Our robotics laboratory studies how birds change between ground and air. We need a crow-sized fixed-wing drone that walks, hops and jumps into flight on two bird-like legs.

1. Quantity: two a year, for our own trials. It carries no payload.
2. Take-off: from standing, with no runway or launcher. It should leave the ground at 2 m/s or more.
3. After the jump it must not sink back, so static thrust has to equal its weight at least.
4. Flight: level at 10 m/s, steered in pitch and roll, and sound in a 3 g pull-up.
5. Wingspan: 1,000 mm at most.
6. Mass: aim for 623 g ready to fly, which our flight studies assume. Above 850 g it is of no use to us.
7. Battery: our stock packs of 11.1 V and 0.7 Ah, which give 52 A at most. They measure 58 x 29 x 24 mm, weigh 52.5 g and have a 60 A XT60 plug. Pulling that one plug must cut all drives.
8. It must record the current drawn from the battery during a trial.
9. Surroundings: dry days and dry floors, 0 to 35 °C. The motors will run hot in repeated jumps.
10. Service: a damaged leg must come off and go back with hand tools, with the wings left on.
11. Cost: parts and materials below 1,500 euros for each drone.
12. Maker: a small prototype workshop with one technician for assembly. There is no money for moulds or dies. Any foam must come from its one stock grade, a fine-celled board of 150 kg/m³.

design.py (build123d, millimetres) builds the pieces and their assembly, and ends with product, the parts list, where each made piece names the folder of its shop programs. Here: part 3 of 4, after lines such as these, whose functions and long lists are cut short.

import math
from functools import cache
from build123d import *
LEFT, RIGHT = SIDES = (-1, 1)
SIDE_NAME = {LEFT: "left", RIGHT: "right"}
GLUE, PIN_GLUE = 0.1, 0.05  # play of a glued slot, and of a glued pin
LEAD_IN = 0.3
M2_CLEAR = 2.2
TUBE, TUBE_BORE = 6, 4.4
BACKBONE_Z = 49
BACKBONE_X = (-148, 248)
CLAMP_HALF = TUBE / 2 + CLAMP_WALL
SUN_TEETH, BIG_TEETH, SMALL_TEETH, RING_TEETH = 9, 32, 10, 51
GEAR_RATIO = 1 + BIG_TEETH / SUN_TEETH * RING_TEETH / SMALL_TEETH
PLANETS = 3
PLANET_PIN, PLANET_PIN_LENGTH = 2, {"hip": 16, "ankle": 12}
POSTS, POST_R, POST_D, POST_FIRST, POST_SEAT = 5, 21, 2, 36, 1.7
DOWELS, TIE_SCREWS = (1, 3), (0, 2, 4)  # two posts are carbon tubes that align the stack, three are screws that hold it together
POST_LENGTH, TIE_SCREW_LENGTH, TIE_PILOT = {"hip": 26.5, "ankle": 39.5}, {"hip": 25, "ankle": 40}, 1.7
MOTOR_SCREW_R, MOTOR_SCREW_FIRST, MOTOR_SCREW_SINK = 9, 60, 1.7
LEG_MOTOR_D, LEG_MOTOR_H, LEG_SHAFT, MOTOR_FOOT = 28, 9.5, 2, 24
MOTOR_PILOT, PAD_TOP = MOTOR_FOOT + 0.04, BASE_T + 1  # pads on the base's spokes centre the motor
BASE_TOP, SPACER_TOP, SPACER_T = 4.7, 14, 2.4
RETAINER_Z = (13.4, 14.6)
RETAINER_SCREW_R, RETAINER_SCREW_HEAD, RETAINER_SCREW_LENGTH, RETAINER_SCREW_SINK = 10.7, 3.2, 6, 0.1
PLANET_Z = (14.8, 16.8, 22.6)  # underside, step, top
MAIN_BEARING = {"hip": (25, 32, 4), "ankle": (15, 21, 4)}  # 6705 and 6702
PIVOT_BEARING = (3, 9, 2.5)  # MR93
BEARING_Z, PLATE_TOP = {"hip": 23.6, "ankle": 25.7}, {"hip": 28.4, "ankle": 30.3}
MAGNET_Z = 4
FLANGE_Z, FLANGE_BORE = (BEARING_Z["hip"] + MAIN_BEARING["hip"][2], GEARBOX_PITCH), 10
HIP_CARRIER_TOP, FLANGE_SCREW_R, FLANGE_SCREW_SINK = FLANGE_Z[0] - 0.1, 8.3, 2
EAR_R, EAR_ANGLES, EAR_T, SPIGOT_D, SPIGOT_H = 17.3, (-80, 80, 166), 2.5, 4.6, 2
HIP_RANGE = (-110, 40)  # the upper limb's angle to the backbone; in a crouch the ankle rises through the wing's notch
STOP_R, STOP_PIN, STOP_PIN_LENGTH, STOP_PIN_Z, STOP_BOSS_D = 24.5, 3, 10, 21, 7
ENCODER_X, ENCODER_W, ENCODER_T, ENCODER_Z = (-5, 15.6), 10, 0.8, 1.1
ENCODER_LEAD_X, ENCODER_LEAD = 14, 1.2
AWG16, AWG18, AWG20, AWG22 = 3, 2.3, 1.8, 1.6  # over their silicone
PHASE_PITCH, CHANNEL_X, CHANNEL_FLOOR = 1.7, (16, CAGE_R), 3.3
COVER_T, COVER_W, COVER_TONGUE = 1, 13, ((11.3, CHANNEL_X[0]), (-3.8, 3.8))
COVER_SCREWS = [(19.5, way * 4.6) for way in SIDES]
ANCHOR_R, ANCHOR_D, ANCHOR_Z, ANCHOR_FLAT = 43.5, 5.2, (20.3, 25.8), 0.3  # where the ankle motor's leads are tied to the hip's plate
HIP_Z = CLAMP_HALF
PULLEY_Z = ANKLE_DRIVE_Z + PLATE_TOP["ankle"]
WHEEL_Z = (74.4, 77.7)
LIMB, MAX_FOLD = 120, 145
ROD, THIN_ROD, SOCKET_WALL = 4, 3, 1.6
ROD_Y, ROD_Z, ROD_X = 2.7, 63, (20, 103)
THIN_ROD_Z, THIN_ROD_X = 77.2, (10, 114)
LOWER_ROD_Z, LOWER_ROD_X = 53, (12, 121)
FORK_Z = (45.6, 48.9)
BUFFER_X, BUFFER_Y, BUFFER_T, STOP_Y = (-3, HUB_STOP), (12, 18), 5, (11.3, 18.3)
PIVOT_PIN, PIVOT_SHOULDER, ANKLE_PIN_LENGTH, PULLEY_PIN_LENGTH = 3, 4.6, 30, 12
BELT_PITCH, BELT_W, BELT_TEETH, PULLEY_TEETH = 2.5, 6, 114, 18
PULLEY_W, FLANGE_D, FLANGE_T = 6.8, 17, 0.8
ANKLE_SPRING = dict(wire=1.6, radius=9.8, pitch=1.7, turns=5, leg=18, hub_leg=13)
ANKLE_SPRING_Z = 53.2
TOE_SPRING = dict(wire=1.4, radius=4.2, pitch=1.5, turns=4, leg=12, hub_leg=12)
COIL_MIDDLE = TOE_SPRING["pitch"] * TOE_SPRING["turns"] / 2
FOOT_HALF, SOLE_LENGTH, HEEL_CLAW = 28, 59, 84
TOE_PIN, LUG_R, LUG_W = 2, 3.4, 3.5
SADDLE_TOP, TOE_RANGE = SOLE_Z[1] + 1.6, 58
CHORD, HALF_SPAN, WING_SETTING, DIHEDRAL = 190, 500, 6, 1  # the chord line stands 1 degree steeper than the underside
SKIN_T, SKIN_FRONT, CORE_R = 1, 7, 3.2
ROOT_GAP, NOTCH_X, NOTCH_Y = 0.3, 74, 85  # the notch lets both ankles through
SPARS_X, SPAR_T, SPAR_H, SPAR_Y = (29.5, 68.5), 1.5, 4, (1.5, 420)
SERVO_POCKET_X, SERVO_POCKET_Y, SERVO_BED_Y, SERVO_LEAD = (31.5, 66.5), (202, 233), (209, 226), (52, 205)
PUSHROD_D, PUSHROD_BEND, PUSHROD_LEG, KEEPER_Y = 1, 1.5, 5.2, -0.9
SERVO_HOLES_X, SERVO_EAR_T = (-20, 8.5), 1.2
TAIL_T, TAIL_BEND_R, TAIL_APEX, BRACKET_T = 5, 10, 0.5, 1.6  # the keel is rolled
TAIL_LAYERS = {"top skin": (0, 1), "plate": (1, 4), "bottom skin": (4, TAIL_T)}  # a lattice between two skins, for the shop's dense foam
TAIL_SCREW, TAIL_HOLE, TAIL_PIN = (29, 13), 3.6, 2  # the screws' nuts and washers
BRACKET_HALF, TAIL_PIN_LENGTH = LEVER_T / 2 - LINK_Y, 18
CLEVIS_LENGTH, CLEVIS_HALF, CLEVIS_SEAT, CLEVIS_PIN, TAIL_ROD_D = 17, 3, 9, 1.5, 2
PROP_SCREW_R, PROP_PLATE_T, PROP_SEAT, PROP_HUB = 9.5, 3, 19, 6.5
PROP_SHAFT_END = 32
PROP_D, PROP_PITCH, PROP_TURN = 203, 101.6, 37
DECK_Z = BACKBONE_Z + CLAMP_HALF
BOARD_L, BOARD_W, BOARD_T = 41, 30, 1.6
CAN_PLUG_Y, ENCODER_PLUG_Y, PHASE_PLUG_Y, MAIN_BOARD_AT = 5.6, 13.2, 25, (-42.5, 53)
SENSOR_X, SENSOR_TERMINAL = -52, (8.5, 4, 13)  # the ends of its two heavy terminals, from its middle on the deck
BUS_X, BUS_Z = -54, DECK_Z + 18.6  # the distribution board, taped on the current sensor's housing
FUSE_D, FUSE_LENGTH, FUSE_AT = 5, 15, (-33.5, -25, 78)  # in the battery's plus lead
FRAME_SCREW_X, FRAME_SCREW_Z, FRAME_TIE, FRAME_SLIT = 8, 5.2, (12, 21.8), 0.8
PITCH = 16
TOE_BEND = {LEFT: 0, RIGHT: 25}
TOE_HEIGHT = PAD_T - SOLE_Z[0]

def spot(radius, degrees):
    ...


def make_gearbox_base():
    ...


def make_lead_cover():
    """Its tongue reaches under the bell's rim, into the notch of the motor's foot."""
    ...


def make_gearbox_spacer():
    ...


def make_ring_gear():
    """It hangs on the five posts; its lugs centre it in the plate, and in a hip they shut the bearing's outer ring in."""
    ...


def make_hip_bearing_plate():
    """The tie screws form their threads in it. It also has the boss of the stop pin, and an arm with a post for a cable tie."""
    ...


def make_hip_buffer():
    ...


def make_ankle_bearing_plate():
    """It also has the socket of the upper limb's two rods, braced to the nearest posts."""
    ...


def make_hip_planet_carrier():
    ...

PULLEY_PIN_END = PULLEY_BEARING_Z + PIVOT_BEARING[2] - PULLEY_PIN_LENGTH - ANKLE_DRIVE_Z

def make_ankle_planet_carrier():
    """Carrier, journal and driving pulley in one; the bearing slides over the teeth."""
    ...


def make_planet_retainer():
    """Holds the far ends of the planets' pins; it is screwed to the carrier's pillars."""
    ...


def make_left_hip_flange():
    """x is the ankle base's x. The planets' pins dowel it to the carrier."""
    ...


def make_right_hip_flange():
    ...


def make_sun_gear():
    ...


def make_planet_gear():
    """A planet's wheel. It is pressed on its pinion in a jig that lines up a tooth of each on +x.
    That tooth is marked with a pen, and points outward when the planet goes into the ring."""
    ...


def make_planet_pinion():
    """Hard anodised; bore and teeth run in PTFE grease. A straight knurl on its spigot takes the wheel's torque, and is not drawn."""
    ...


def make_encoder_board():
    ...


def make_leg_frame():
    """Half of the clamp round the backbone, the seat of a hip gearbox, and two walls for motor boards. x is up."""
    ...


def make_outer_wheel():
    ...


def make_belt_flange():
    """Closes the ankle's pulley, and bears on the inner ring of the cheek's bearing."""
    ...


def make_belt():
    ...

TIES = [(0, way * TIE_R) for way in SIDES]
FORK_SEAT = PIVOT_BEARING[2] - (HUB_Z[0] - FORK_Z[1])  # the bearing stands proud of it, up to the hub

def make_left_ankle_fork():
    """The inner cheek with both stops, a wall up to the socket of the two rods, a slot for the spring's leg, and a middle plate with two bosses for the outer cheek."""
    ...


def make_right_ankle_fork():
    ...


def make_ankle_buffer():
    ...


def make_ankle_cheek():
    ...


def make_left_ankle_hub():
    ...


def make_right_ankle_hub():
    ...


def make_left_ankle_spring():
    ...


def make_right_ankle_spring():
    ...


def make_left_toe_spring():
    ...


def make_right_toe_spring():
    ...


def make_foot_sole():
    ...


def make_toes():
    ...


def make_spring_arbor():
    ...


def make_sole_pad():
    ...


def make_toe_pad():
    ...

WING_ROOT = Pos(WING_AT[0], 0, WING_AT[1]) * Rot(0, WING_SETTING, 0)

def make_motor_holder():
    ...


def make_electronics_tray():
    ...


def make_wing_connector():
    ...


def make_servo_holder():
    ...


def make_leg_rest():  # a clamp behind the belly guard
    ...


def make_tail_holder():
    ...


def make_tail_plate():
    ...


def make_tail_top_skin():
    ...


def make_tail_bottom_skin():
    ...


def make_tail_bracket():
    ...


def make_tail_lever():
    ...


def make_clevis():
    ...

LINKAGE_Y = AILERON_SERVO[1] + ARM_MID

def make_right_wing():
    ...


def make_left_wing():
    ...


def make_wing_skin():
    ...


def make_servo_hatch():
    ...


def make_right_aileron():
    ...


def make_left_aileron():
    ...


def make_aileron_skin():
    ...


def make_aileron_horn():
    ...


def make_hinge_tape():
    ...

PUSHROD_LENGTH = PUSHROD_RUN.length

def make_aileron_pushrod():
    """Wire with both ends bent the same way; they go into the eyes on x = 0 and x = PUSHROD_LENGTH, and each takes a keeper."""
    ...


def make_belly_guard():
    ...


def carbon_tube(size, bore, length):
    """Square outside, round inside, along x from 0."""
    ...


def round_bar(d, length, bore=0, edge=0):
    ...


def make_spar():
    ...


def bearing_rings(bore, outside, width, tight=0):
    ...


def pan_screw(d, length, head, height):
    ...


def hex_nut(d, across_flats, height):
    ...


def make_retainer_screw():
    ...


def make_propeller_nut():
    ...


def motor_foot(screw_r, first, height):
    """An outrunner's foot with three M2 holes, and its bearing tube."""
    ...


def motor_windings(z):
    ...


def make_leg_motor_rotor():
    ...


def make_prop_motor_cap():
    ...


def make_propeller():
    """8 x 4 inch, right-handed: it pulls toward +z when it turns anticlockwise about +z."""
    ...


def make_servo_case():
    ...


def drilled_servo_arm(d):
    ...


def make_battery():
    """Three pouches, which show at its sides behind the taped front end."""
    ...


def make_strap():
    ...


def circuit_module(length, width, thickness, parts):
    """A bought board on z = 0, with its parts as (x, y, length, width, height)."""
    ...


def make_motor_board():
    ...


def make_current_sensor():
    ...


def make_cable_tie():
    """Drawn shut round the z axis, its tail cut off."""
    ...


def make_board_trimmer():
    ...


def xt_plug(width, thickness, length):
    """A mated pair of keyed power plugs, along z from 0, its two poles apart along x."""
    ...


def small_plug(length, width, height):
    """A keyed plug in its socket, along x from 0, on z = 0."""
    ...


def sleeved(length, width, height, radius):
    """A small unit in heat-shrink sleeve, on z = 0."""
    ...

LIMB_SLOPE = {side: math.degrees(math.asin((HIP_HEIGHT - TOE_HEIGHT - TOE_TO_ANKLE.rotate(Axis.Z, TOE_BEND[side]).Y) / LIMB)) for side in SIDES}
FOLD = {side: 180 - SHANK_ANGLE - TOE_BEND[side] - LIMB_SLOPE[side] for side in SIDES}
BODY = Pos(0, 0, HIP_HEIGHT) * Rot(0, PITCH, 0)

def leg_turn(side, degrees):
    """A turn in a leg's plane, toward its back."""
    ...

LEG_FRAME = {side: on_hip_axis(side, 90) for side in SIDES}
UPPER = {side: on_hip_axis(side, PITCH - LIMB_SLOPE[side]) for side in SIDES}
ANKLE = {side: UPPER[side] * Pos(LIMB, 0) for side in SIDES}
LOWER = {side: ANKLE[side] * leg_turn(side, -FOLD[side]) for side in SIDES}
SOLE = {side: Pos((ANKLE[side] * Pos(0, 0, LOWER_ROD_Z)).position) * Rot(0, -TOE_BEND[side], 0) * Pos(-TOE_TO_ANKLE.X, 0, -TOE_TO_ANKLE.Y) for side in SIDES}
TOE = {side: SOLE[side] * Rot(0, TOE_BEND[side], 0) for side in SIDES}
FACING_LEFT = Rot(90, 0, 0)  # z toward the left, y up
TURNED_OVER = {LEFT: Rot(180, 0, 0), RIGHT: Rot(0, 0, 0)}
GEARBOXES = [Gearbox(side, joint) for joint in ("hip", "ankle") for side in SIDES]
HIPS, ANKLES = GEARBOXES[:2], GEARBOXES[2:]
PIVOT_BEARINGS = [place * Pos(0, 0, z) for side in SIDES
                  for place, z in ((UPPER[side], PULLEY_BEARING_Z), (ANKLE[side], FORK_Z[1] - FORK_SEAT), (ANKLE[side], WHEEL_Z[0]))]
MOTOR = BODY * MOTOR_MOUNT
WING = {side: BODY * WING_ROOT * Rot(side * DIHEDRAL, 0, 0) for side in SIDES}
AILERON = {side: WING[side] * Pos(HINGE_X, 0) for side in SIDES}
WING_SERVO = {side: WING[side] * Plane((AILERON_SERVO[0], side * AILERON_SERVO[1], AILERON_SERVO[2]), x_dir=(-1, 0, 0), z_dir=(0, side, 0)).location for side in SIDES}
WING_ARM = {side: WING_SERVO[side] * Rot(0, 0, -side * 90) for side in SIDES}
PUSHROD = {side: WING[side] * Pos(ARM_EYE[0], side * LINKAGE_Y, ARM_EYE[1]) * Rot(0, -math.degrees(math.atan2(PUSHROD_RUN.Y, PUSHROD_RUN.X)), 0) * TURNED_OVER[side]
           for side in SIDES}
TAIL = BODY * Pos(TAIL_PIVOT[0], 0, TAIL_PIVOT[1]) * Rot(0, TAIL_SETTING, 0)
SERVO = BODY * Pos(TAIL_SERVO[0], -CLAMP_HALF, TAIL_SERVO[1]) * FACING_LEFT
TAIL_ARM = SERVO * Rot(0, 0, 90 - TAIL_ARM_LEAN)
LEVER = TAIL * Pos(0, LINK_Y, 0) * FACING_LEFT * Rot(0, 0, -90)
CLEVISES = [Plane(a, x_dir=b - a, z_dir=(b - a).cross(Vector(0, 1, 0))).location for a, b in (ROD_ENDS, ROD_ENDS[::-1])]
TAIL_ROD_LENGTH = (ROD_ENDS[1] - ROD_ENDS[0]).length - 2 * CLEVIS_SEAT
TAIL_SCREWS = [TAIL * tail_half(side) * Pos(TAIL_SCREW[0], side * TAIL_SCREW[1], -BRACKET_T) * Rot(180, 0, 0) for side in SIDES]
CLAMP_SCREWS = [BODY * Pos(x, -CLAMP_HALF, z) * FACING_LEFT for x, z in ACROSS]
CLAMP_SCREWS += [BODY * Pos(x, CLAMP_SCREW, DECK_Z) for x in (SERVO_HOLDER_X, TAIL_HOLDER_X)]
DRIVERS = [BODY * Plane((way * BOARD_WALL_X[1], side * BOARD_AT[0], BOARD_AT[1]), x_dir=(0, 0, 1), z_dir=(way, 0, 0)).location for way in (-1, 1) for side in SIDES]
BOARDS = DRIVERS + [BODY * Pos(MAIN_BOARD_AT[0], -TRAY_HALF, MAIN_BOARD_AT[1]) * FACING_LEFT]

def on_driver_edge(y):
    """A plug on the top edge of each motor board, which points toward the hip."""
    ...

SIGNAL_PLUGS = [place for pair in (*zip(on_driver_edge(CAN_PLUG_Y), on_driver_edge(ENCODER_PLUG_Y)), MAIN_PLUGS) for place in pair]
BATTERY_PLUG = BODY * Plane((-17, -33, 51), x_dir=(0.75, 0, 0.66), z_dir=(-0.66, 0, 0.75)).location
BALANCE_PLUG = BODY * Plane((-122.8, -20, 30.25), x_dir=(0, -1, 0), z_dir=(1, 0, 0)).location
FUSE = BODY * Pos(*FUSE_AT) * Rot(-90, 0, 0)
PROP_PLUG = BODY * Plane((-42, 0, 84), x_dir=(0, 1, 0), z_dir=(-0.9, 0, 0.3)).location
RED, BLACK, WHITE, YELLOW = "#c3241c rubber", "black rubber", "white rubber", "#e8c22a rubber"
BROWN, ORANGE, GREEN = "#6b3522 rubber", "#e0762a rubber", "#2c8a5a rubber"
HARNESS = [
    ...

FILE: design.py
    (AWG22, RED, (-103, -2, 63.5), (-105, -2, 62.4), (-106, -2, 59.8)),  # 5 V to the receiver
    (AWG22, BLACK, (-103, 2, 63.5), (-105, 2, 62.4), (-106, 2, 59.8)),
    (1, WHITE, (-100, -8.5, 57), (-101, -14, 61), (-101, -13, 67), (-100, -7, 69.3)),  # throttle
    (1.2, WHITE, (-91, -8.5, 57), (-87, -15, 59), (-76, -23, 61), (-69, -23, 61), (-64.5, -20, 61)),  # receiver to the main board
    (AWG22, RED, (-65, -5.5, 74.8), (-71, -12, 77), (-72, -19.5, 73.5), (-63.5, -23, 68), (-53.5, -24.5, 65), (-43.5, -27, 61), (-40, -24, 57), (-41, -16.1, 53)),  # main board's supply, soldered to its pads
    (AWG22, BLACK, (-65, -9, 74.8), (-67, -13, 74), (-69, -20, 69), (-63.5, -24, 63.5), (-54.5, -26.5, 62.5), (-48, -26, 60), (-45.5, -23, 56), (-46, -16.1, 53)),
    (1, YELLOW, (-44.5, 2, 60.4), (-42.5, 8, 63.5), (-36, 18, 75), (-29, 14, 83), (-25, 5, 83)),  # current sensor to logger
    (1, RED, (-94, 5.5, 63), (-90, 11, 66), (-70, 12, 80), (-45, 9, 91), (-32, 5, 92), (-25, 3, 90)),  # logger's 5 V
    (1, BLACK, (-98, 5.5, 63), (-93, 12, 66), (-70, 14, 79), (-45, 11, 89), (-32, 7, 90), (-25, 6, 88)),
    (1.2, GREEN, (-24.5, 8.8, 90), (-24, 15, 87), (-24, 18, 80), (-25, 14, 75), (-26, 9, 74)),  # logger to card reader
    (1.2, GREEN, (-20.5, -20, 45), (-18, -21, 45), (-13, -20, 44), (-13, -10, 38), (-18, -7, 36), (-22.2, -7, 35.5)),  # CAN
    (1.2, GREEN, (-22.2, -4.5, 35.5), (-16, -6, 36), (-8, -7, 38), (8, -7, 38), (16, -7, 36), (22.2, -7, 35.5)),
    (1.2, GREEN, (22.2, -4.5, 35.5), (17, -4, 35.5), (14.5, 0, 35.5), (17, 4, 35.5), (22.2, 4.5, 35.5)),
    (1.2, GREEN, (22.2, 7, 35.5), (16, 7, 36), (8, 7, 38), (-8, 7, 38), (-16, 6, 36), (-22.2, 5.6, 35.5)),
    (1.2, GREEN, (-35.5, -6.3, 55.4), (-35.5, -6.8, 59.5), (-35.5, -9.5, 63), (-35.5, -14.5, 63.5)),  # inertial sensor to the main board, soldered from behind
    (1, BLACK, (-107, -3, 57), (-113, -4, 57), (-120, -6, 56), (-129, -7, 55)),  # the receiver's two aerials, stuck into the nose block
    (1, BLACK, (-107, -6, 56), (-111, -11, 53), (-118, -17, 48), (-125, -20, 44)),
    (1, RED, (-112, -6, 33), (-115, -8, 32), (-119, -14, 30), (-120, -20, 29)),  # the battery's balance lead
    (1, BLACK, (-112, -6, 31), (-115, -8, 30), (-119, -14, 28), (-120, -20, 26.5)),
    (1, BLACK, (-112, -6, 35), (-115, -8, 34), (-119, -14, 32.5), (-120, -20, 31.5)),
    (1, BLACK, (-112, -6, 37), (-115, -8, 36), (-119, -14, 35), (-120, -20, 34)),
]
SIDE_HARNESS = [  # on the right; the left is its mirror image
    (AWG20, RED, (-59.5, 9.5, 75), (-59, 19, 73), (-54, 29, 62), (-51, 31, 38), (-52, 25, 21), (-48, 19, 16), (-42.7, 17, 15)),  # hip board's supply
    (AWG20, BLACK, (-63, 9.5, 75), (-62, 19, 73), (-57, 30, 62), (-54, 31, 38), (-55, 26, 18), (-49, 19, 11), (-42.7, 17, 10)),
    (AWG20, RED, (-55, 9.5, 75), (-51, 19, 74), (-34, 25, 68), (-12, 26, 62), (18, 26, 57), (40, 23, 42), (48, 18, 23), (42.7, 17, 15)),  # ankle board's supply
    (AWG20, BLACK, (-51, 9.5, 75), (-47, 16, 73), (-32, 22, 66), (-12, 23, 60), (18, 23, 55), (42, 20, 40), (50, 14, 19), (42.7, 17, 10)),
]
# A leg drive's leads: diameter, colour, and their way out through the base's channel
PHASE_Z, PIGTAIL_Z = (CHANNEL_FLOOR + BASE_TOP) / 2, CHANNEL_FLOOR - ENCODER_LEAD / 2
PHASE_OUT = [(8.9, 5.8), (9.8, 4.5), (COVER_TONGUE[0][0], PHASE_Z - 0.1), (CHANNEL_X[0], PHASE_Z), (CHANNEL_X[1], PHASE_Z), (CHANNEL_X[1] + 3, PHASE_Z)]
DRIVE_LEADS = [*[(AWG22, finish, [(r, k * PHASE_PITCH, z) for r, z in PHASE_OUT]) for k, finish in ((-1, RED), (0, BLACK), (1, YELLOW))],
               (ENCODER_LEAD, WHITE, [(r, 0, PIGTAIL_Z - drop) for r, drop in ((ENCODER_LEAD_X, 0.2), (CHANNEL_X[0], 0), (CHANNEL_X[1], 0), (CHANNEL_X[1] + 3, 0))])]
HIP_LEADS = [  # on to their plugs
    [(-3, 12.5, 32), (-8, 19, 36), (-14.7, 21.5, 36.6)],
    [(-1, 13.5, 32), (-7, 22.5, 36), (-14.7, 25, 36.6)],
    [(1, 14.5, 32), (-6, 26, 35), (-14.7, 28.5, 36.6)],
    [(-4, 9.5, 33), (-14, 12.5, 35.5), (-22.2, 13.2, 35.5)]]
# The ankle's drive turns with the limb. Its leads hang outboard in loops of 67 or more, where the hip's range asks 62, between the cover and a cable tie
LOOP_OUT = (33, 7)  # outward from the gearbox
LOOP_TOPS = [(-12.5, 64.5, 40), (-10, 63, 37.5), (-7.5, 61.5, 35), (-6.5, 62, 38.5)]  # the far bend of each lead's loop
BUNDLE = [(-1.6, 0.5), (0, 0.5), (1.6, 0.5), (0.8, 1.7)]  # in the tie, from its middle
ANKLE_LEADS = [  # from the tie to their plugs
    [(0, 18, 43), (7, 17, 39.5), (14.7, 21.5, 36.6)],
    [(2, 19.7, 43), (8, 20.5, 39.5), (14.7, 25, 36.6)],
    [(4, 21.5, 43), (9, 24, 39.5), (14.7, 28.5, 36.6)],
    [(3, 17, 45), (12, 13.5, 39), (22.2, 13.2, 35.5)]]
SERVO_CORE = 0.9
TAIL_SERVO_RUN = [(-86, -3, 57), (-76, -7, 58), (-62, -12, 57), (-30, -12, 56.5), (-10, -13, 58), (30, -14, 56), (48, -10, 57), (60, -5, 58), (68, 2, 59),
                  (75, 4, 58.2)]
SERVO_RUN = [(-86, 6, 57), (-76, 9, 59), (-62, 12, 59.5), (-30, 12, 59.5), (-8, 13, 62), (14, 20, 61), (31, 32, 62)]


if __name__ == "__main__":
    base, spacer, ring_gear, retainer = make_gearbox_base(), make_gearbox_spacer(), make_ring_gear(), make_planet_retainer()
    hip_plate, ankle_plate, hip_carrier, ankle_carrier = make_hip_bearing_plate(), make_ankle_bearing_plate(), make_hip_planet_carrier(), make_ankle_planet_carrier()
    sun, planet, pinion, encoder, magnet = make_sun_gear(), make_planet_gear(), make_planet_pinion(), make_encoder_board(), round_bar(4, 1.5, edge=0.15)
    stator, windings, rotor = motor_foot(MOTOR_SCREW_R, MOTOR_SCREW_FIRST, 7.8), motor_windings((3.2, 7.6)), make_leg_motor_rotor()
    (hip_inner, hip_outer), (ankle_inner, ankle_outer) = (bearing_rings(*sizes) for sizes in MAIN_BEARING.values())
    pivot_inner, pivot_outer = bearing_rings(*PIVOT_BEARING, tight=0.006)  # on dowels of m6
    hip_pin, ankle_planet_pin = (round_bar(PLANET_PIN, length, edge=0.2) for length in PLANET_PIN_LENGTH.values())
    hip_post, ankle_post = (round_bar(POST_D, length, 1) for length in POST_LENGTH.values())
    m2 = {length: pan_screw(2, length, 4, 1.6) for length in (4, 5, 8, 10, 12, *TIE_SCREW_LENGTH.values())}
    cover, cable_tie, hip_buffer, ankle_buffer = make_lead_cover(), make_cable_tie(), make_hip_buffer(), make_ankle_buffer()
    stop_pin = round_bar(STOP_PIN, STOP_PIN_LENGTH, edge=0.3)
    nut, washer, retainer_screw = hex_nut(2, 4, 1.6), round_bar(7, 0.5, M2_CLEAR), make_retainer_screw()
    tie_screw, short_screw, ear_screw = pan_screw(2.2, 9.5, 4.2, 1.8), pan_screw(2.2, 6.5, 4.2, 1.8), pan_screw(1.7, 5, 3.2, 1.4)
    leg_frame, wheel, cheek, flange, belt = make_leg_frame(), make_outer_wheel(), make_ankle_cheek(), make_belt_flange(), make_belt()
    upper_rod, thin_rod = carbon_tube(ROD, 2.5, ROD_X[1] - ROD_X[0]), carbon_tube(THIN_ROD, 2, THIN_ROD_X[1] - THIN_ROD_X[0])
    lower_rod = carbon_tube(ROD, 2.5, LOWER_ROD_X[1] - LOWER_ROD_X[0])
    pulley_pin, ankle_pin = round_bar(PIVOT_PIN, PULLEY_PIN_LENGTH, edge=0.3), round_bar(PIVOT_PIN, ANKLE_PIN_LENGTH, edge=0.3)
    sole, toes, arbor, sole_pad, toe_pad = make_foot_sole(), make_toes(), make_spring_arbor(), make_sole_pad(), make_toe_pad()
    toe_pin = round_bar(TOE_PIN, 2 * FOOT_HALF, edge=LEAD_IN)
    spar, tape, horn, pushrod, clevis = make_spar(), make_hinge_tape(), make_aileron_horn(), make_aileron_pushrod(), make_clevis()
    wing_skin, aileron_skin, hatch, servo_plug = make_wing_skin(), make_aileron_skin(), make_servo_hatch(), sleeved(8, 18, 2.7, 0.4)
    servo_case, wing_arm, keeper = make_servo_case(), drilled_servo_arm(PUSHROD_D), round_bar(3, 1.2, PUSHROD_D + PIN_GLUE)
    clevis_pin, phase_plug, signal_plug = round_bar(CLEVIS_PIN, 2 * CLEVIS_HALF, edge=0.15), small_plug(13, 13.4, 5.3), small_plug(5.5, 7, 2.9)
    board, trimmer, xt30 = make_motor_board(), make_board_trimmer(), xt_plug(10, 5.2, 15)

    assembly = Compound(children=[
        BODY * Pos(BACKBONE_X[0], 0, BACKBONE_Z) * carbon_tube(TUBE, TUBE_BORE, BACKBONE_X[1] - BACKBONE_X[0]),  # Backbone-1
        MOTOR * make_motor_holder(),  # Motor holder-1
        BODY * make_electronics_tray(),  # Electronics tray-1
        BODY * WING_ROOT * make_wing_connector(),  # Wing connector-1
        BODY * make_servo_holder(),  # Servo holder-1
        BODY * make_leg_rest(),  # Leg rest-1
        BODY * make_tail_holder(),  # Tail holder-1
        BODY * make_belly_guard(),  # Belly guard-1
        *[LEG_FRAME[side] * leg_frame for side in SIDES],  # Leg frame
        *[LEG_FRAME[side] * Pos(*FRAME_TIE, HIP_Z) * tie_screw for side in SIDES],  # Frame tie screw
        *[place * m2[12] for place in CLAMP_SCREWS],  # Clamp screw
        *[place * Pos(0, 0, -2 * CLAMP_HALF - 1.6) * nut for place in CLAMP_SCREWS],  # Clamp nut

        *[g.base * base for g in GEARBOXES],  # Gearbox base
        *[g.base * Pos(0, 0, ENCODER_Z) * encoder for g in GEARBOXES],  # Encoder board
        *[g.base * Pos(0, 0, MAGNET_Z) * magnet for g in GEARBOXES],  # Encoder magnet
        *[g.motor * stator for g in GEARBOXES],  # Leg motor stator
        *[g.motor * windings for g in GEARBOXES],  # Leg motor windings
        *[g.motor * rotor for g in GEARBOXES],  # Leg motor rotor
        *[place * m2[8] for g in HIPS for place in g.screws],  # Hip motor screw
        *[place * m2[4] for g in ANKLES for place in g.screws],  # Ankle motor screw
        *[g.base * Pos(0, 0, BASE_TOP) * cover for g in GEARBOXES],  # Lead cover
        *[g.base * Pos(*at, BASE_TOP + COVER_T) * ear_screw for g in GEARBOXES for at in COVER_SCREWS],  # Cover screw
        *[place * hip_post for g in HIPS for place in g.posts],  # Hip post
        *[place * ankle_post for g in ANKLES for place in g.posts],  # Ankle post
        *[place * m2[TIE_SCREW_LENGTH["hip"]] for g in HIPS for place in g.ties],  # Hip tie screw
        *[place * m2[TIE_SCREW_LENGTH["ankle"]] for g in ANKLES for place in g.ties],  # Ankle tie screw
        *[g.ring * spacer for g in GEARBOXES],  # Gearbox spacer
        *[g.ring * ring_gear for g in GEARBOXES],  # Ring gear
        *[g.sun * sun for g in GEARBOXES],  # Sun gear
        *[place * planet for g in GEARBOXES for place in g.planets],  # Planet gear
        *[place * pinion for g in GEARBOXES for place in g.planets],  # Planet pinion
        *[place * Pos(0, 0, RETAINER_Z[0]) * hip_pin for g in HIPS for place in g.planets],  # Hip planet pin
        *[place * Pos(0, 0, RETAINER_Z[0]) * ankle_planet_pin for g in ANKLES for place in g.planets],  # Ankle planet pin
        *[g.carrier * hip_carrier for g in HIPS],  # Hip planet carrier
        *[g.carrier * ankle_carrier for g in ANKLES],  # Ankle planet carrier
        *[g.carrier * retainer for g in GEARBOXES],  # Planet retainer
        *[place * Pos(RETAINER_SCREW_R, 0, RETAINER_Z[0] + RETAINER_SCREW_SINK) * Rot(180, 0, 0) * retainer_screw for g in GEARBOXES for place in g.pillars],  # Retainer screw
        *[g.bearing * hip_inner for g in HIPS],  # Hip main bearing inner ring
        *[g.bearing * hip_outer for g in HIPS],  # Hip main bearing outer ring
        *[g.bearing * ankle_inner for g in ANKLES],  # Ankle main bearing inner ring
        *[g.bearing * ankle_outer for g in ANKLES],  # Ankle main bearing outer ring
        *[g.ring * hip_plate for g in HIPS],  # Hip bearing plate
        *[g.ring * Pos(STOP_R, 0, STOP_PIN_Z) * stop_pin for g in HIPS],  # Stop pin
        *[g.ring * Pos(STOP_R, 0, PLATE_TOP["hip"]) * hip_buffer for g in HIPS],  # Hip buffer
        *[g.ring * Pos(ANCHOR_R, 0, sum(ANCHOR_Z) / 2) * TURNED_OVER[-g.side] * cable_tie for g in HIPS],  # Cable tie
        *[g.ring * ankle_plate for g in ANKLES],  # Ankle bearing plate
        HIPS[0].carrier * make_left_hip_flange(),  # Left hip flange-1
        HIPS[1].carrier * make_right_hip_flange(),  # Right hip flange-1
        *[place * Pos(FLANGE_SCREW_R, 0, FLANGE_Z[1] - FLANGE_SCREW_SINK) * short_screw for g in HIPS for place in g.pillars],  # Flange screw
        *[g.base * leg_turn(g.side, angle) * Pos(EAR_R, 0, PAD_TOP) * short_screw for g in ANKLES for angle in EAR_ANGLES],  # Leg screw

        *[UPPER[side] * wheel for side in SIDES],  # Outer wheel
        *[UPPER[side] * Pos(ROD_X[0], y, ROD_Z) * upper_rod for side in SIDES for y in (-ROD_Y, ROD_Y)],  # Upper rod
        *[UPPER[side] * Pos(THIN_ROD_X[0], 0, THIN_ROD_Z) * thin_rod for side in SIDES],  # Outer rod
        *[g.ring * Pos(0, 0, PULLEY_PIN_END) * pulley_pin for g in ANKLES],  # Pulley pin
        *[UPPER[side] * Pos(0, 0, PULLEY_Z + (PULLEY_W - BELT_W) / 2) * belt for side in SIDES],  # Timing belt
        *[ANKLE[side] * flange for side in SIDES],  # Belt flange
        *[place * pivot_inner for place in PIVOT_BEARINGS],  # Pivot bearing inner ring
        *[place * pivot_outer for place in PIVOT_BEARINGS],  # Pivot bearing outer ring
        ANKLE[LEFT] * make_left_ankle_fork(),  # Left ankle fork-1
        ANKLE[RIGHT] * make_right_ankle_fork(),  # Right ankle fork-1
        *[ANKLE[side] * Pos(0, -side * sum(BUFFER_Y) / 2, FORK_Z[1]) * ankle_buffer for side in SIDES],  # Ankle buffer
        *[ANKLE[side] * cheek for side in SIDES],  # Ankle cheek
        LOWER[LEFT] * make_left_ankle_hub(),  # Left ankle hub-1

        LOWER[RIGHT] * make_right_ankle_hub(),  # Right ankle hub-1
        LOWER[LEFT] * Pos(0, 0, ANKLE_SPRING_Z) * leg_turn(LEFT, 90) * make_left_ankle_spring(),  # Left ankle spring-1
        LOWER[RIGHT] * Pos(0, 0, ANKLE_SPRING_Z) * leg_turn(RIGHT, 90) * make_right_ankle_spring(),  # Right ankle spring-1
        *[ANKLE[side] * Pos(*tie, WHEEL_Z[1]) * tie_screw for side in SIDES for tie in TIES],  # Cheek screw
        *[ANKLE[side] * Pos(0, 0, FORK_Z[1] - FORK_SEAT) * ankle_pin for side in SIDES],  # Ankle pin
        *[LOWER[side] * Pos(LOWER_ROD_X[0], 0, LOWER_ROD_Z) * lower_rod for side in SIDES],  # Lower rod

        *[SOLE[side] * sole for side in SIDES],  # Foot sole
        *[TOE[side] * toes for side in SIDES],  # Toes
        *[SOLE[side] * Pos(0, FOOT_HALF) * FACING_LEFT * toe_pin for side in SIDES],  # Toe pin
        *[SOLE[side] * FACING_LEFT * arbor for side in SIDES],  # Spring arbor
        TOE[LEFT] * FACING_LEFT * Pos(0, 0, -COIL_MIDDLE) * Rot(0, 0, -90) * make_left_toe_spring(),  # Left toe spring-1
        TOE[RIGHT] * FACING_LEFT * Pos(0, 0, -COIL_MIDDLE) * Rot(0, 0, -90) * make_right_toe_spring(),  # Right toe spring-1
        *[SOLE[side] * Pos(0, 0, -TOE_HEIGHT) * sole_pad for side in SIDES],  # Sole pad
        *[TOE[side] * Pos(0, 0, -TOE_HEIGHT) * toe_pad for side in SIDES],  # Toe pad

        WING[LEFT] * make_left_wing(),  # Left wing-1
        WING[RIGHT] * make_right_wing(),  # Right wing-1
        AILERON[LEFT] * make_left_aileron(),  # Left aileron-1
        AILERON[RIGHT] * make_right_aileron(),  # Right aileron-1
        *[WING[side] * Pos(x, side * sum(SPAR_Y) / 2) * spar for side in SIDES for x in SPARS_X],  # Spar
        *[AILERON[side] * Pos(0, side * (HALF_SPAN + NOTCH_Y) / 2) * tape for side in SIDES],  # Hinge tape
        *[WING[side] * Pos(0, 0, SKIN_T / 2) * TURNED_OVER[side] * wing_skin for side in SIDES],  # Wing skin
        *[WING[side] * Pos(0, 0, SKIN_T / 2) * TURNED_OVER[side] * hatch for side in SIDES],  # Servo hatch
        *[AILERON[side] * Pos(0, 0, SKIN_T / 2) * TURNED_OVER[side] * aileron_skin for side in SIDES],  # Aileron skin
        *[WING[side] * Pos(SERVO_LEAD[0], side * 60, -2.7) * servo_plug for side in SIDES],  # Servo plug
        *[AILERON[side] * Pos(0, side * LINKAGE_Y) * FACING_LEFT * horn for side in SIDES],  # Aileron horn
        *[PUSHROD[side] * pushrod for side in SIDES],  # Aileron pushrod
        *[PUSHROD[side] * Pos(x, KEEPER_Y) * FACING_LEFT * keeper for side in SIDES for x in (0, PUSHROD_LENGTH)],  # Pushrod keeper
        *[WING_SERVO[side] * servo_case for side in SIDES],  # Aileron servo case
        *[WING_ARM[side] * wing_arm for side in SIDES],  # Aileron servo arm

        TAIL * make_tail_plate(),  # Tail plate-1
        TAIL * make_tail_top_skin(),  # Tail top skin-1
        TAIL * make_tail_bottom_skin(),  # Tail bottom skin-1
        TAIL * make_tail_bracket(),  # Tail bracket-1
        TAIL * Pos(0, TAIL_PIN_LENGTH - BRACKET_HALF, 0) * FACING_LEFT * round_bar(TAIL_PIN, TAIL_PIN_LENGTH, edge=0.2),  # Tail pin-1
        LEVER * make_tail_lever(),  # Tail lever-1
        *[place * m2[10] for place in TAIL_SCREWS],  # Tail screw
        *[place * Pos(0, 0, -BRACKET_T - TAIL_T - 0.5) * washer for place in TAIL_SCREWS],  # Tail washer
        *[place * Pos(0, 0, -BRACKET_T - TAIL_T - 2.1) * nut for place in TAIL_SCREWS],  # Tail nut
        SERVO * servo_case,  # Tail servo case-1
        TAIL_ARM * drilled_servo_arm(CLEVIS_PIN),  # Tail servo arm-1
        *[SERVO * Pos(x, 0, SERVO_EAR_T) * ear_screw for x in SERVO_HOLES_X],  # Servo screw
        CLEVISES[0] * clevis,  # Front clevis-1
        CLEVISES[1] * clevis,  # Rear clevis-1
        *[place * Pos(0, CLEVIS_HALF, 0) * FACING_LEFT * clevis_pin for place in CLEVISES],  # Clevis pin
        CLEVISES[0] * Pos(CLEVIS_SEAT, 0) * Rot(0, 90, 0) * round_bar(TAIL_ROD_D, TAIL_ROD_LENGTH),  # Tail pushrod-1

        MOTOR * motor_foot(PROP_SCREW_R, 0, 12.5),  # Propeller motor stator-1
        MOTOR * motor_windings((3.2, 12.2)),  # Propeller motor windings-1
        MOTOR * Pos(0, 0, 4.5) * round_bar(LEG_MOTOR_D, 8.5, 23.5),  # Propeller motor bell-1
        MOTOR * make_prop_motor_cap(),  # Propeller motor rotor-1
        *[MOTOR * Pos(*spot(PROP_SCREW_R, 120 * k), -PROP_PLATE_T) * Rot(180, 0, 0) * m2[5] for k in range(3)],  # Propeller motor screw
        MOTOR * Pos(0, 0, PROP_SEAT) * Rot(0, 0, -PROP_TURN) * make_propeller(),  # Propeller-1
        MOTOR * Pos(0, 0, PROP_SEAT + PROP_HUB) * make_propeller_nut(),  # Propeller nut-1

        BODY * make_battery(),  # Battery-1
        BODY * make_strap(),  # Battery strap-1
        *[place * board for place in BOARDS],  # Motor control board
        *[place * trimmer for place in BOARDS],  # Board trimmer
        *[place * Pos(-1, 0, BOARD_T) * xt30 for place in DRIVERS],  # Board power plug
        *[place * phase_plug for place in on_driver_edge(PHASE_PLUG_Y)],  # Phase plug
        *[place * signal_plug for place in SIGNAL_PLUGS],  # Signal plug
        BODY * Pos(-108, 0, DECK_Z + 12.85) * Rot(0, 0, 180) * phase_plug,  # Propeller phase plug-1
        BALANCE_PLUG * small_plug(7.5, 12.3, 5.6),  # Balance plug-1
        BATTERY_PLUG * xt_plug(15.5, 8, 22),  # Battery plug-1
        PROP_PLUG * xt30,  # Propeller power plug-1
        BODY * Pos(-96.5, 0, DECK_Z) * sleeved(21, 17, 6, 1),  # Receiver-1
        BODY * Pos(-94, 0, DECK_Z + 6) * sleeved(18, 12, 6, 1.5),  # Voltage converter-1
        BODY * Pos(-92, 0, DECK_Z + 12) * sleeved(32, 14, 7, 2.5),  # Propeller speed controller-1
        BODY * Pos(SENSOR_X, 0, DECK_Z) * make_current_sensor(),  # Current sensor-1
        BODY * Pos(-35.5, 0, DECK_Z) * circuit_module(11.5, 15.5, 1.6, [(0, 3, 4, 4, 0.9), (0, -2, 5, 5, 0.9)]),  # Inertial sensor-1
        BODY * Pos(BUS_X, 0, BUS_Z) * circuit_module(24, 22, BOARD_T, [(-2, 3, 8, 4, 0.6)]),  # Distribution board-1
        FUSE * round_bar(FUSE_D, FUSE_LENGTH, edge=0.9),  # Fuse-1
        BODY * Pos(-25, 0, DECK_Z + 12) * Rot(0, -90, 0) * circuit_module(24, 18, 1.6, [(-3, 0, 15, 14, 2), (9, 0, 2.5, 15, 2.5)]),  # Card reader-1
        BODY * Pos(-25, 0, DECK_Z + 29) * Rot(0, 90, 0) * circuit_module(21, 17.5, 1.2, [(1, 0, 11, 12, 2), (-7, 0, 7, 9, 3.2)]),  # Logger-1
    ])

    def at(place, x=0, y=0, z=0):
        return [round(v, 3) for v in (place * Pos(x, y, z)).position]

    def way(place, x=0, y=0, z=1):
        return [round(v, 6) for v in (place * Pos(x, y, z)).position - place.position]

    def copies(name, first, count):
        """The copies of one piece in the first-th set of count."""
        return [f"{name}-{(first - 1) * count + k + 1}" for k in range(count)]

    def made(name, material="ASA", finish="white plastic", **more):
        return {name: {"folder": name.lower().replace(" ", "_"), "material": material, "finish": finish, **more}}

    def bought(name, what, material, finish, grams, **more):
        return {name: {"bought": what, "material": material, "finish": finish, "grams": grams, **more}}

    def carbon(name, what, grams):
        return bought(name, f"pultruded carbon fibre {what}", "carbon fibre", "black plastic", grams)

    def bearing(name, what, grams):
        return {**bought(f"{name} inner ring", what, "bearing steel 100Cr6", "steel", round(0.35 * grams, 2)),
                **bought(f"{name} outer ring", what, "bearing steel 100Cr6", "steel", round(0.65 * grams, 2))}

    def motor_holes(radius, first):
        return [{"male": False, "d": 2, "pitch": 0.4, "from": [*spot(radius, first + 120 * k), 0], "to": [*spot(radius, first + 120 * k), 2.5]} for k in range(3)]

    LEG_MOTOR = "brushless outrunner motor 2303, 1500 KV, 11.1 V 12 A, short shaft 2"
    PROP_MOTOR = "brushless outrunner motor 2306, 2300 KV, 11.1 V 25 A, shaft 5"
    SERVO_NAME = "digital servo 23.5 x 8, 5 V, 0.3 N m, with potentiometer and arm"
    BATTERY = "lithium polymer battery 3S 11.1 V 0.7 Ah 75 C, with balance lead"
    BOARD = "field-oriented motor control board B-G431B-ESC1, 11.1 V 40 A, CAN, encoder input"
    # The shop's dense foam costs mass, so the prints are of its two lightest tough plastics, a sixth lighter than PLA
    # The fittings are sintered in nylon, which is nearly as strong across its layers as along them, takes fine teeth and hollows, and bears a motor's heat
    SINTERED = ["Motor holder", "Electronics tray", "Wing connector", "Servo holder", "Leg rest", "Tail holder", "Tail bracket", "Leg frame", "Gearbox base", "Gearbox spacer",
                "Hip bearing plate", "Ankle bearing plate", "Hip planet carrier", "Ankle planet carrier", "Left hip flange", "Right hip flange", "Outer wheel",
                "Left ankle fork", "Right ankle fork", "Left ankle hub", "Right ankle hub", "Foot sole", "Toes", "Spring arbor"]
    # Small, thin pieces are printed from ASA filament, which bears 95 C
    PRINTED = ["Lead cover", "Planet retainer", "Belt flange", "Ankle cheek", "Aileron horn"]
    FOAM = ["Belly guard", "Left wing", "Right wing", "Left aileron", "Right aileron", "Wing skin", "Servo hatch", "Aileron skin", *[f"Tail {layer}" for layer in TAIL_LAYERS]]
    SPRINGS = ["Left ankle spring", "Right ankle spring", "Left toe spring", "Right toe spring"]
    # Motor, clamp and tail screws have a dry nylon locking patch
    STANDARD = {"Frame tie screw": "TAPPING 2.2x9.5", "Cheek screw": "TAPPING 2.2x9.5", "Flange screw": "TAPPING 2.2x6.5", "Leg screw": "TAPPING 2.2x6.5",
                "Servo screw": "TAPPING 1.7x5", "Cover screw": "TAPPING 1.7x5", "Stop pin": f"ISO2338 {STOP_PIN}x{STOP_PIN_LENGTH}",
                "Clamp screw": "ISO7045 M2x12", "Clamp nut": "ISO4032 M2", "Tail screw": "ISO7045 M2x10", "Tail nut": "ISO4032 M2",
                "Hip motor screw": "ISO7045 M2x8", "Ankle motor screw": "ISO7045 M2x4", "Propeller motor screw": "ISO7045 M2x5", "Clevis pin": "ISO2338 1.5x6",
                "Pulley pin": f"ISO2338 {PIVOT_PIN}x{PULLEY_PIN_LENGTH}", "Ankle pin": f"ISO2338 {PIVOT_PIN}x{ANKLE_PIN_LENGTH}",
                **{f"{joint.title()} planet pin": f"ISO2338 {PLANET_PIN}x{length}" for joint, length in PLANET_PIN_LENGTH.items()}}
    pieces = {name: {"bought": what} for name, what in STANDARD.items()}
    for entry in [
        *[made(name) for name in PRINTED],
        *[made(name, "PA12") for name in SINTERED],
        made("Ring gear", "resin"),  # a piece of its own in tough resin, as neither nozzle nor powder gives teeth of module 0.5
        made("Planet pinion", "aluminium 6061-T6", "grey anodised"),  # of metal, to bear a jump's torque, and light enough to fly
        *[made(name, "foam", "white foam") for name in FOAM],
        *[made(name, "spring steel", "blackened steel", flexible=True) for name in SPRINGS],
        made("Tail lever", "aluminium 6061-T6", "black anodised"),
        made("Front clevis", folder="clevis"),
        made("Rear clevis", finish="black plastic", folder="clevis"),
        made("Encoder board", "FR4", "green plastic"),
        made("Aileron pushrod", "stainless steel 304", "stainless steel"),
        made("Sole pad", "silicone", "#b8b0a6 rubber"),
        made("Toe pad", "silicone", "#b8b0a6 rubber"),
        made("Hip buffer", "rubber NBR", "black rubber"),
        made("Ankle buffer", "rubber NBR", "white rubber"),
        carbon("Backbone", "square tube 6 x 6, 396 long", 10.8),
        carbon("Upper rod", "square tube 4 x 4, 83 long", 1.4),
        carbon("Lower rod", "square tube 4 x 4, 109 long", 1.8),
        carbon("Outer rod", "square tube 3 x 3, 104 long", 0.9),
        carbon("Hip post", f"tube 2 x 1, ground outside, {POST_LENGTH['hip']} long", 0.1),
        carbon("Ankle post", f"tube 2 x 1, ground outside, {POST_LENGTH['ankle']} long", 0.14),
        *[bought(f"{joint.title()} tie screw", f"thread-forming pan head screw M2 x {length}, cross recess", "steel", "blackened steel", grams,
                 threads=[{"male": True, "d": POST_D, "pitch": -0.4, "from": [0, 0, 0], "to": [0, 0, -length]}])
          for (joint, length), grams in zip(TIE_SCREW_LENGTH.items(), (0.58, 0.86))],
        bought("Cable tie", "cable tie 2.5 x 100, nylon, 80 N", "pa66", "natural white nylon", 0.15, flexible=True),  # weighed with its tail cut off
        carbon("Spar", "strip 4 x 1.5, 418.5 long", 3.8),
        carbon("Toe pin", "rod 2, ground, 56 long", 0.27),
        carbon("Tail pushrod", "rod 2, 119 long", 0.6),
        bought("Hinge tape", "self-adhesive hinge tape 10 x 0.1", "PET", "white plastic", 0.5, flexible=True),
        bought("Retainer screw", "countersunk screw for plastics 1.7 x 6, cross recess", "stainless steel 304", "stainless steel", 0.1,
               threads=[{"male": True, "d": 1.7, "pitch": -0.64, "from": [0, 0, -0.75], "to": [0, 0, -RETAINER_SCREW_LENGTH]}]),
        bought("Pushrod keeper", "keeper collar for 1 mm wire, 3 x 1.2", "PA6", "white plastic", 0.01),
        bought("Tail pin", "half-length grooved pin ISO 8745, 2 x 18", "stainless steel 303", "stainless steel", 0.44),
        bought("Encoder magnet", "neodymium disc magnet 4 x 1.5, magnetised across its diameter", "neodymium", "nickel", 0.14),
        bought("Sun gear", "stock pinion module 0.5, 9 teeth, 5.5 across, 4.5 long, bore 2, chamfered", "brass C360", "brass", 0.42),
        bought("Planet gear", "stock spur gear module 0.5, 32 teeth, 17 across, 2 wide, bore 3.95", "acetal (POM)", "white plastic", 0.52),
        bearing("Hip main bearing", "ball bearing 6705, 25 x 32 x 4", 7),
        bearing("Ankle main bearing", "ball bearing 6702, 15 x 21 x 4", 3.6),
        bearing("Pivot bearing", "ball bearing MR93, 3 x 9 x 2.5", 0.75),
        bought("Timing belt", "timing belt T2.5, 2.5 mm pitch, 6 wide, endless, 285 long, 114 teeth, polyurethane", "rubber", "#cfc6b4 rubber", 1.94, flexible=True),
        bought("Leg motor stator", LEG_MOTOR, "aluminium 7075", "black anodised", 3.3, threads=motor_holes(MOTOR_SCREW_R, MOTOR_SCREW_FIRST)),
        bought("Leg motor windings", LEG_MOTOR, "copper on silicon steel", "copper", 8.5),
        bought("Leg motor rotor", LEG_MOTOR, "aluminium and steel", "grey anodised", 8),
        bought("Propeller motor stator", PROP_MOTOR, "aluminium 7075", "black anodised", 4, threads=motor_holes(PROP_SCREW_R, 0)),
        bought("Propeller motor windings", PROP_MOTOR, "copper on silicon steel", "copper", 13.7),
        bought("Propeller motor bell", PROP_MOTOR, "steel and magnets", "#1c8fd6 paint", 8),
        bought("Propeller motor rotor", PROP_MOTOR, "aluminium and steel", "black anodised", 5,
               threads=[{"male": True, "d": 5, "pitch": 0.8, "from": [0, 0, PROP_SEAT], "to": [0, 0, PROP_SHAFT_END]}]),
        bought("Propeller", "propeller 8 x 4 inch, two blades, bore 5", "PA6-GF30", "black plastic", 5.22),
        {"Propeller nut": {"bought": "ISO7040 M5", "finish": "blackened steel"}},
        bought("Tail washer", "large nylon washer 2.2 x 7 x 0.5", "PA6", "white plastic", 0.02),
        bought("Aileron servo case", SERVO_NAME, "aluminium", "grey anodised", 8.5),
        bought("Aileron servo arm", SERVO_NAME, "acetal (POM)", "white plastic", 0.44),
        bought("Tail servo case", SERVO_NAME, "aluminium", "grey anodised", 8.5),
        bought("Tail servo arm", SERVO_NAME, "acetal (POM)", "white plastic", 0.44),
        bought("Battery", BATTERY, "lithium polymer", "#dededf plastic", 52.5),
        bought("Battery strap", "hook-and-loop strap 20 x 150", "fabric", "#1f1d8f fabric", 1.5, flexible=True),
        bought("Motor control board", BOARD, "FR4", "#23262b plastic", 8.4),
        bought("Board trimmer", BOARD, "plastic", "#1857c4 plastic", 0.96),
        bought("Board power plug", "XT30 plug and socket, 30 A", "PA6", "#e8a23c plastic", 2),
        bought("Propeller power plug", "XT30 plug and socket, 30 A", "PA6", "#e8a23c plastic", 2),
        *[bought(name, "MR30 three-pole socket, 30 A peak; its plug comes on the motor's leads", "PA6", "#e8a23c plastic", 1.3) for name in ("Phase plug", "Propeller phase plug")],
        bought("Signal plug", "JST SH plug and socket, five poles, 1 A", "PA6", "white plastic", 0.15),
        bought("Balance plug", "JST XH plug, four poles", "PA6", "white plastic", 0.3),
        bought("Distribution board", "power distribution board 24 x 22, 60 A, two copper planes with solder pads", "FR4", "#b3202a plastic", 2.2),
        bought("Servo plug", "three-pin servo plug and socket, 2.54 mm pitch", "PA6", "black plastic", 0.6),
        bought("Battery plug", "XT60 plug and socket, 60 A", "PA6", "#e8a23c plastic", 7),
        bought("Receiver", "six-channel radio receiver 2.4 GHz, 5 V, with failsafe", "FR4", "#3f6fb5 plastic", 4),
        bought("Voltage converter", "step-down converter module 11.1 V to 5 V 3 A, short-circuit proof", "FR4", "#c9c9cc plastic", 2.5),
        bought("Propeller speed controller", "brushless speed controller 30 A, 3 to 6 cells, with settable current limit and low-voltage cut-off", "FR4", "black plastic", 10),
        bought("Current sensor", "Hall current sensor module ACS758 150 A, 5 V", "FR4", "#b3202a plastic", 4.67),
        bought("Inertial sensor", "six-axis inertial sensor module 11.5 x 15.5, 5 V, serial output", "FR4", "#1f5a40 plastic", 0.7),
        bought("Fuse", "solder-on cartridge fuse 40 A 60 V, in line under heat-shrink sleeve", "ceramic", "#c3241c plastic", 0.5),
        bought("Card reader", "microSD card reader module with card, 5 V", "FR4", "#23262b plastic", 2.72),
        bought("Logger", "microcontroller module 21 x 17.5, 5 V", "FR4", "#1f5a40 plastic", 2.4),
    ]:
        pieces.update(entry)

    ACROSS_AXIS = [0, -1, 0]  # of hips, ankles and their gears: a positive turn lifts a trailing limb
    LEG_DRIVE = {"rated": 0.45, "peak": 1.2, "speed": 5200}  # 4 A lasting and 11 A peak in the phases, at 0.12 N m an ampere; 870 rpm unloaded
    bodies, joins, joints, stops, loops, couples, drives, springs, order = {"frame": []}, [], [], [], [], [], [], [], []

    def put(names, place=BODY, toward=(0, 0, 1), travel=30):
        return {"put": [names] if isinstance(names, str) else names, "from": way(place, *toward), "travel": travel}

    def group(name, first, *steps):
        return {"group": name, "steps": [{"put": [first] if isinstance(first, str) else first}, *steps]}

    def rings(name, n):
        return [f"{name} inner ring-{n}", f"{name} outer ring-{n}"]

    def hinge(name, on, moves, place, axis, **more):
        joints.append({"name": name, "type": "hinge", "on": on, "moves": moves, "at": at(place), "axis": axis, **more})

    UP, DOWN, AFT, AHEAD = (0, 0, 1), (0, 0, -1), (1, 0, 0), (-1, 0, 0)
    for side in SIDES:
        for link in ("upper limb", "ankle drive", "lower limb", "toes"):
            bodies[f"{SIDE_NAME[side]} {link}"] = []

    # Legs
    for n, side in enumerate(SIDES, 1):
        leg, Leg = SIDE_NAME[side], SIDE_NAME[side].title()
        fork, hub, spring, toe_spring, flange = (f"{Leg} {part}-1" for part in ("ankle fork", "ankle hub", "ankle spring", "toe spring", "hip flange"))
        cheek, pulley = f"Ankle cheek-{n}", f"Ankle planet carrier-{n}"
        wheel_bearing, fork_bearing, cheek_bearing = (rings("Pivot bearing", 3 * n - k) for k in (2, 1, 0))
        limb_angle, bend = PITCH - LIMB_SLOPE[side], TOE_BEND[side]
        bodies[f"{leg} upper limb"] += [flange, *copies("Flange screw", n, 3), *copies("Leg screw", n, 3), f"Outer wheel-{n}", *copies("Upper rod", n, 2), f"Outer rod-{n}",
                                        f"Timing belt-{n}", fork, f"Ankle buffer-{n}", cheek, *copies("Cheek screw", n, 2), wheel_bearing[1], fork_bearing[1], cheek_bearing[1]]
        bodies[f"{leg} ankle drive"] += [f"Pulley pin-{n}", wheel_bearing[0]]
        bodies[f"{leg} lower limb"] += [hub, spring, f"Belt flange-{n}", f"Ankle pin-{n}", fork_bearing[0], cheek_bearing[0], f"Lower rod-{n}",
                                        f"Foot sole-{n}", f"Toe pin-{n}", f"Spring arbor-{n}", toe_spring, f"Sole pad-{n}"]
        bodies[f"{leg} toes"] += [f"Toes-{n}", f"Toe pad-{n}"]
        hip_range, ankle_range = [round(end - limb_angle, 1) for end in HIP_RANGE], [round(FOLD[side] - end, 1) for end in (MAX_FOLD, 0)]
        hinge(f"{leg} hip", "frame", f"{leg} upper limb", HIPS[n - 1].bearing, ACROSS_AXIS, range=hip_range)
        hinge(f"{leg} ankle", f"{leg} upper limb", f"{leg} lower limb", ANKLE[side] * Pos(0, 0, ROD_Z), ACROSS_AXIS, range=ankle_range)
        hinge(f"{leg} ankle drive", f"{leg} upper limb", f"{leg} ankle drive", UPPER[side] * Pos(0, 0, PULLEY_Z), ACROSS_AXIS)
        # The floor bends the toes against their spring
        hinge(f"{leg} toe", f"{leg} lower limb", f"{leg} toes", SOLE[side], [0, 1, 0], range=[-bend, TOE_RANGE - bend], holds_by="load", lifted=True)
        # At power-on each drive creeps to its rear stop at 1.5 A and back to the encoder's next index pulse, which is its zero
        # The ankle goes first and then folds, so that the foot passes under the tail; the controller keeps it folded while the limb is in the wing's notch
        stops += [{"joint": f"{leg} hip", "at": end, "between": [flange, f"Hip buffer-{n}"]} for end in hip_range]
        stops += [{"joint": f"{leg} ankle", "at": end, "between": [hub, stop]} for end, stop in zip(ankle_range, (fork, f"Ankle buffer-{n}"))]
        stops += [{"joint": f"{leg} toe", "at": end - bend, "between": [f"Toes-{n}", f"Foot sole-{n}"]} for end in (0, TOE_RANGE)]
        # The belt bears 65 N for good. A jump asks 70 N of it, the spring giving the rest; at the drive's peak, 170 N, the guards keep its teeth in mesh
        couples.append({"follows": f"{leg} ankle drive", "drive": f"{leg} ankle", "between": [pulley, hub], "belt": f"Timing belt-{n}"})
        coil = ANKLE_SPRING
        rise = coil["pitch"] * (coil["turns"] + FOLD[side] / 360)
        springs.append({"copy": spring,
                        "from": [f"{leg} lower limb", at(LOWER[side], coil["hub_leg"], -side * coil["radius"], ANKLE_SPRING_Z)],
                        "to": [f"{leg} upper limb", at(ANKLE[side], -coil["leg"], -side * coil["radius"], ANKLE_SPRING_Z + rise)]})
        coil = TOE_SPRING
        springs.append({"copy": toe_spring, "from": [f"{leg} toes", at(TOE[side], -coil["hub_leg"], COIL_MIDDLE, -coil["radius"])],
                        "to": [f"{leg} lower limb", at(SOLE[side], coil["leg"], -COIL_MIDDLE, -coil["radius"])]})
        joins += [[rod, holder, "glue"] for rod in copies("Upper rod", n, 2) for holder in (f"Ankle bearing plate-{n}", fork)]
        joins += [[post, f"Outer wheel-{n}", "press"] for post in copies("Ankle post", n, len(DOWELS))]
        joins += [[f"Cable tie-{n}", f"Hip bearing plate-{n}", "tie"]]
        joins += [[a, b, "glue"] for a, b in [
            (f"Outer rod-{n}", f"Outer wheel-{n}"), (f"Outer rod-{n}", cheek), (f"Lower rod-{n}", hub), (f"Lower rod-{n}", f"Foot sole-{n}"),
            (f"Hip buffer-{n}", f"Stop pin-{n}"), (f"Ankle buffer-{n}", fork),
            (f"Toe pin-{n}", f"Foot sole-{n}"), (f"Sole pad-{n}", f"Foot sole-{n}"), (f"Toe pad-{n}", f"Toes-{n}")]]
        joins += [[a, b, "press"] for a, b in [
            (f"Stop pin-{n}", f"Hip bearing plate-{n}"), (f"Pulley pin-{n}", pulley), (f"Ankle pin-{n}", hub), *[(pin, flange) for pin in copies("Hip planet pin", n, PLANETS)],
            (fork_bearing[1], fork), (cheek_bearing[1], cheek), (wheel_bearing[0], f"Pulley pin-{n}"),
            (fork_bearing[0], f"Ankle pin-{n}"), (cheek_bearing[0], f"Ankle pin-{n}")]]
        order.append(group(f"{leg} pulley pin", wheel_bearing, put(f"Pulley pin-{n}", UPPER[side], DOWN, 6)))

    # Gearboxes
    for n, g in enumerate(GEARBOXES, 1):
        leg, Joint, k = SIDE_NAME[g.side], g.joint.title(), SIDES.index(g.side) + 1
        fixed, output, joint = ("frame", f"{leg} upper limb", g.name) if g.joint == "hip" else (f"{leg} upper limb", f"{leg} ankle drive", f"{leg} ankle drive")
        ring, plate, carrier, screws = f"Ring gear-{n}", f"{Joint} bearing plate-{k}", f"{Joint} planet carrier-{k}", copies(f"{Joint} motor screw", k, 3)
        posts, ties = copies(f"{Joint} post", k, len(DOWELS)), copies(f"{Joint} tie screw", k, len(TIE_SCREWS))
        lid, lid_screws = f"Lead cover-{n}", copies("Cover screw", n, len(COVER_SCREWS))
        planets, pins, retaining = copies("Planet gear", n, PLANETS), copies(f"{Joint} planet pin", k, PLANETS), copies("Retainer screw", n, PLANETS)
        pinions, planet_sets = copies("Planet pinion", n, PLANETS), [f"{g.name} planet {p + 1}" for p in range(PLANETS)]
        motor, main = [f"Leg motor {part}-{n}" for part in ("stator", "windings", "rotor")], rings(f"{Joint} main bearing", k)
        bodies[fixed] += [f"Gearbox base-{n}", f"Encoder board-{n}", *motor[:2], *screws, lid, *lid_screws, *posts, *ties, f"Gearbox spacer-{n}", ring, plate, main[1]]
        bodies[output] += [carrier, f"Planet retainer-{n}", *retaining, *pins, main[0]]
        bodies[f"{g.name} rotor"] = [motor[2], f"Sun gear-{n}", f"Encoder magnet-{n}"]
        hinge(f"{g.name} rotor", fixed, f"{g.name} rotor", g.motor, ACROSS_AXIS)
        for name, big, small, place in zip(planet_sets, planets, pinions, g.planets):
            bodies[name] = [big, small]
            hinge(name, output, name, place * Pos(0, 0, PLANET_Z[1]), ACROSS_AXIS)
            couples.append({"follows": name, "drive": joint, "ratio": -RING_TEETH / SMALL_TEETH, "between": [small, ring], "planet": True})
            joins.append([big, small, "press"])
            order.append(group(name, big, put(small, g.ring, UP, 5)))
        couples.append({"follows": f"{g.name} rotor", "drive": joint, "ratio": GEAR_RATIO, "between": [f"Sun gear-{n}", planets[0]], "planet": True})
        drives.append({"joint": g.name, "by": [motor[0], motor[2]], **LEG_DRIVE})
        # The tie screws bear the leg's tilt: 5 N sideways at the foot pull 45 N on one, whose thread strips at 500
        joins += [[post, holder, how] for post in posts for holder, how in ((f"Gearbox base-{n}", "glue"), (plate, "press"))]
        joins += [[pin, carrier, "press"] for pin in pins]
        joins += [[f"Encoder board-{n}", f"Gearbox base-{n}", "glue"], [f"Encoder magnet-{n}", motor[2], "glue"], [f"Sun gear-{n}", motor[2], "press"],
                  [main[1], plate, "press" if g.joint == "hip" else "glue"], [main[0], carrier, "press"]]
        on_hip = lambda *steps: steps if g.joint == "hip" else ()
        order += [  # the press closes a gearbox on its plate's rim, before anything else is put on it
            group(f"{g.name} motor", motor, put(f"Encoder magnet-{n}", g.ring, DOWN, 8), put(f"Sun gear-{n}", g.ring, UP, 15)),
            group(f"{g.name} carrier", carrier, put(pins, g.ring, DOWN, 12), put(main, g.ring, UP, 15), *[put(f"@{leg} pulley pin", g.ring, UP, 15)] * (g.joint == "ankle")),
            group(f"{g.name} ring", plate, *on_hip(put(f"Stop pin-{k}", g.ring, UP, 12), put(f"Hip buffer-{k}", g.ring, UP, 5)), put(f"@{g.name} carrier", g.ring, DOWN, 25),
                  *on_hip(put(f"{leg.title()} hip flange-1", g.ring, UP, 8), put(copies("Flange screw", k, 3), g.ring, UP, 10)),
                  put(ring, g.ring, DOWN, 15), *[put(f"@{name}", g.ring, DOWN, 12) for name in planet_sets],
                  put(f"Planet retainer-{n}", g.ring, DOWN, 8), put(retaining, g.ring, DOWN, 10)),
            group(f"{g.name} gearbox", f"Gearbox base-{n}", put(f"Encoder board-{n}", g.ring, UP, 6), put(f"@{g.name} motor", g.ring, UP, 10),
                  *on_hip(put(f"Leg frame-{k}", g.ring, DOWN, 30)), put(screws, g.ring, DOWN, 15), put(lid, g.base, AFT, 8), put(lid_screws, g.ring, UP, 8),
                  put(posts, g.ring, UP, 30), put(f"Gearbox spacer-{n}", g.ring, UP, 45), put(f"@{g.name} ring", g.ring, UP, 35), *on_hip(put(ties, g.ring, DOWN, 32)))]

    for n, side in enumerate(SIDES, 1):
        leg, Leg, upper = SIDE_NAME[side], SIDE_NAME[side].title(), UPPER[side]
        order += [
            group(f"{leg} fork", f"{Leg} ankle fork-1", put(rings("Pivot bearing", 3 * n - 1), upper), put(f"Ankle buffer-{n}", upper, AFT, 8),
                  put(copies("Upper rod", n, 2), upper, AHEAD, 15)),
            group(f"{leg} hub", f"{Leg} ankle hub-1", put(f"{Leg} ankle spring-1", upper, UP, 25)),
            group(f"{leg} cheek", f"Ankle cheek-{n}", put(rings("Pivot bearing", 3 * n), upper, DOWN, 6), put(f"Outer rod-{n}", upper, AHEAD, 15)),
            group(f"{leg} spring", f"Spring arbor-{n}", put(f"{Leg} toe spring-1", BODY, (0, -1, 0), 12)),
            group(f"{leg} toes", f"Toes-{n}", put(f"Toe pad-{n}", TOE[side], DOWN, 5)),
            group(f"{leg} foot", f"Foot sole-{n}", put(f"Sole pad-{n}", SOLE[side], DOWN, 5), put(f"@{leg} toes", SOLE[side], AHEAD, 15),
                  put(f"@{leg} spring", TOE[side] * Rot(0, -TOE_BEND[side] / 2, 0), UP, 20), put(f"Toe pin-{n}", BODY, (0, side, 0), 60),
                  put(f"Lower rod-{n}", LOWER[side], AHEAD, 20)),
            group(f"{leg} limbs", f"@{leg} ankle gearbox",
                  put(f"@{leg} fork", upper, AFT, 20), put(f"@{leg} hub", upper, AFT, 35), put(f"Ankle pin-{n}", upper, UP, 32), put(f"Timing belt-{n}", upper, UP, 15),
                  put(f"Belt flange-{n}", upper, UP, 8), put(f"Outer wheel-{n}", upper, UP, 15), put(copies("Ankle tie screw", n, len(TIE_SCREWS)), upper, DOWN, 45),
                  put(f"@{leg} cheek", upper, UP, 10), put(copies("Cheek screw", n, 2), upper, UP, 12), put(f"@{leg} foot", LOWER[side], AFT, 20)),
            group(f"{leg} leg", f"@{leg} hip gearbox", put(f"@{leg} limbs", upper, UP, 10), put(copies("Leg screw", n, 3), upper, UP, 50))]

    # Ailerons
    SERVO_DRIVE = {"rated": 0.08, "peak": 0.25, "speed": 500}  # the servo's 0.1 and 0.3 N m, from its 15 arm to the 12.5 horn
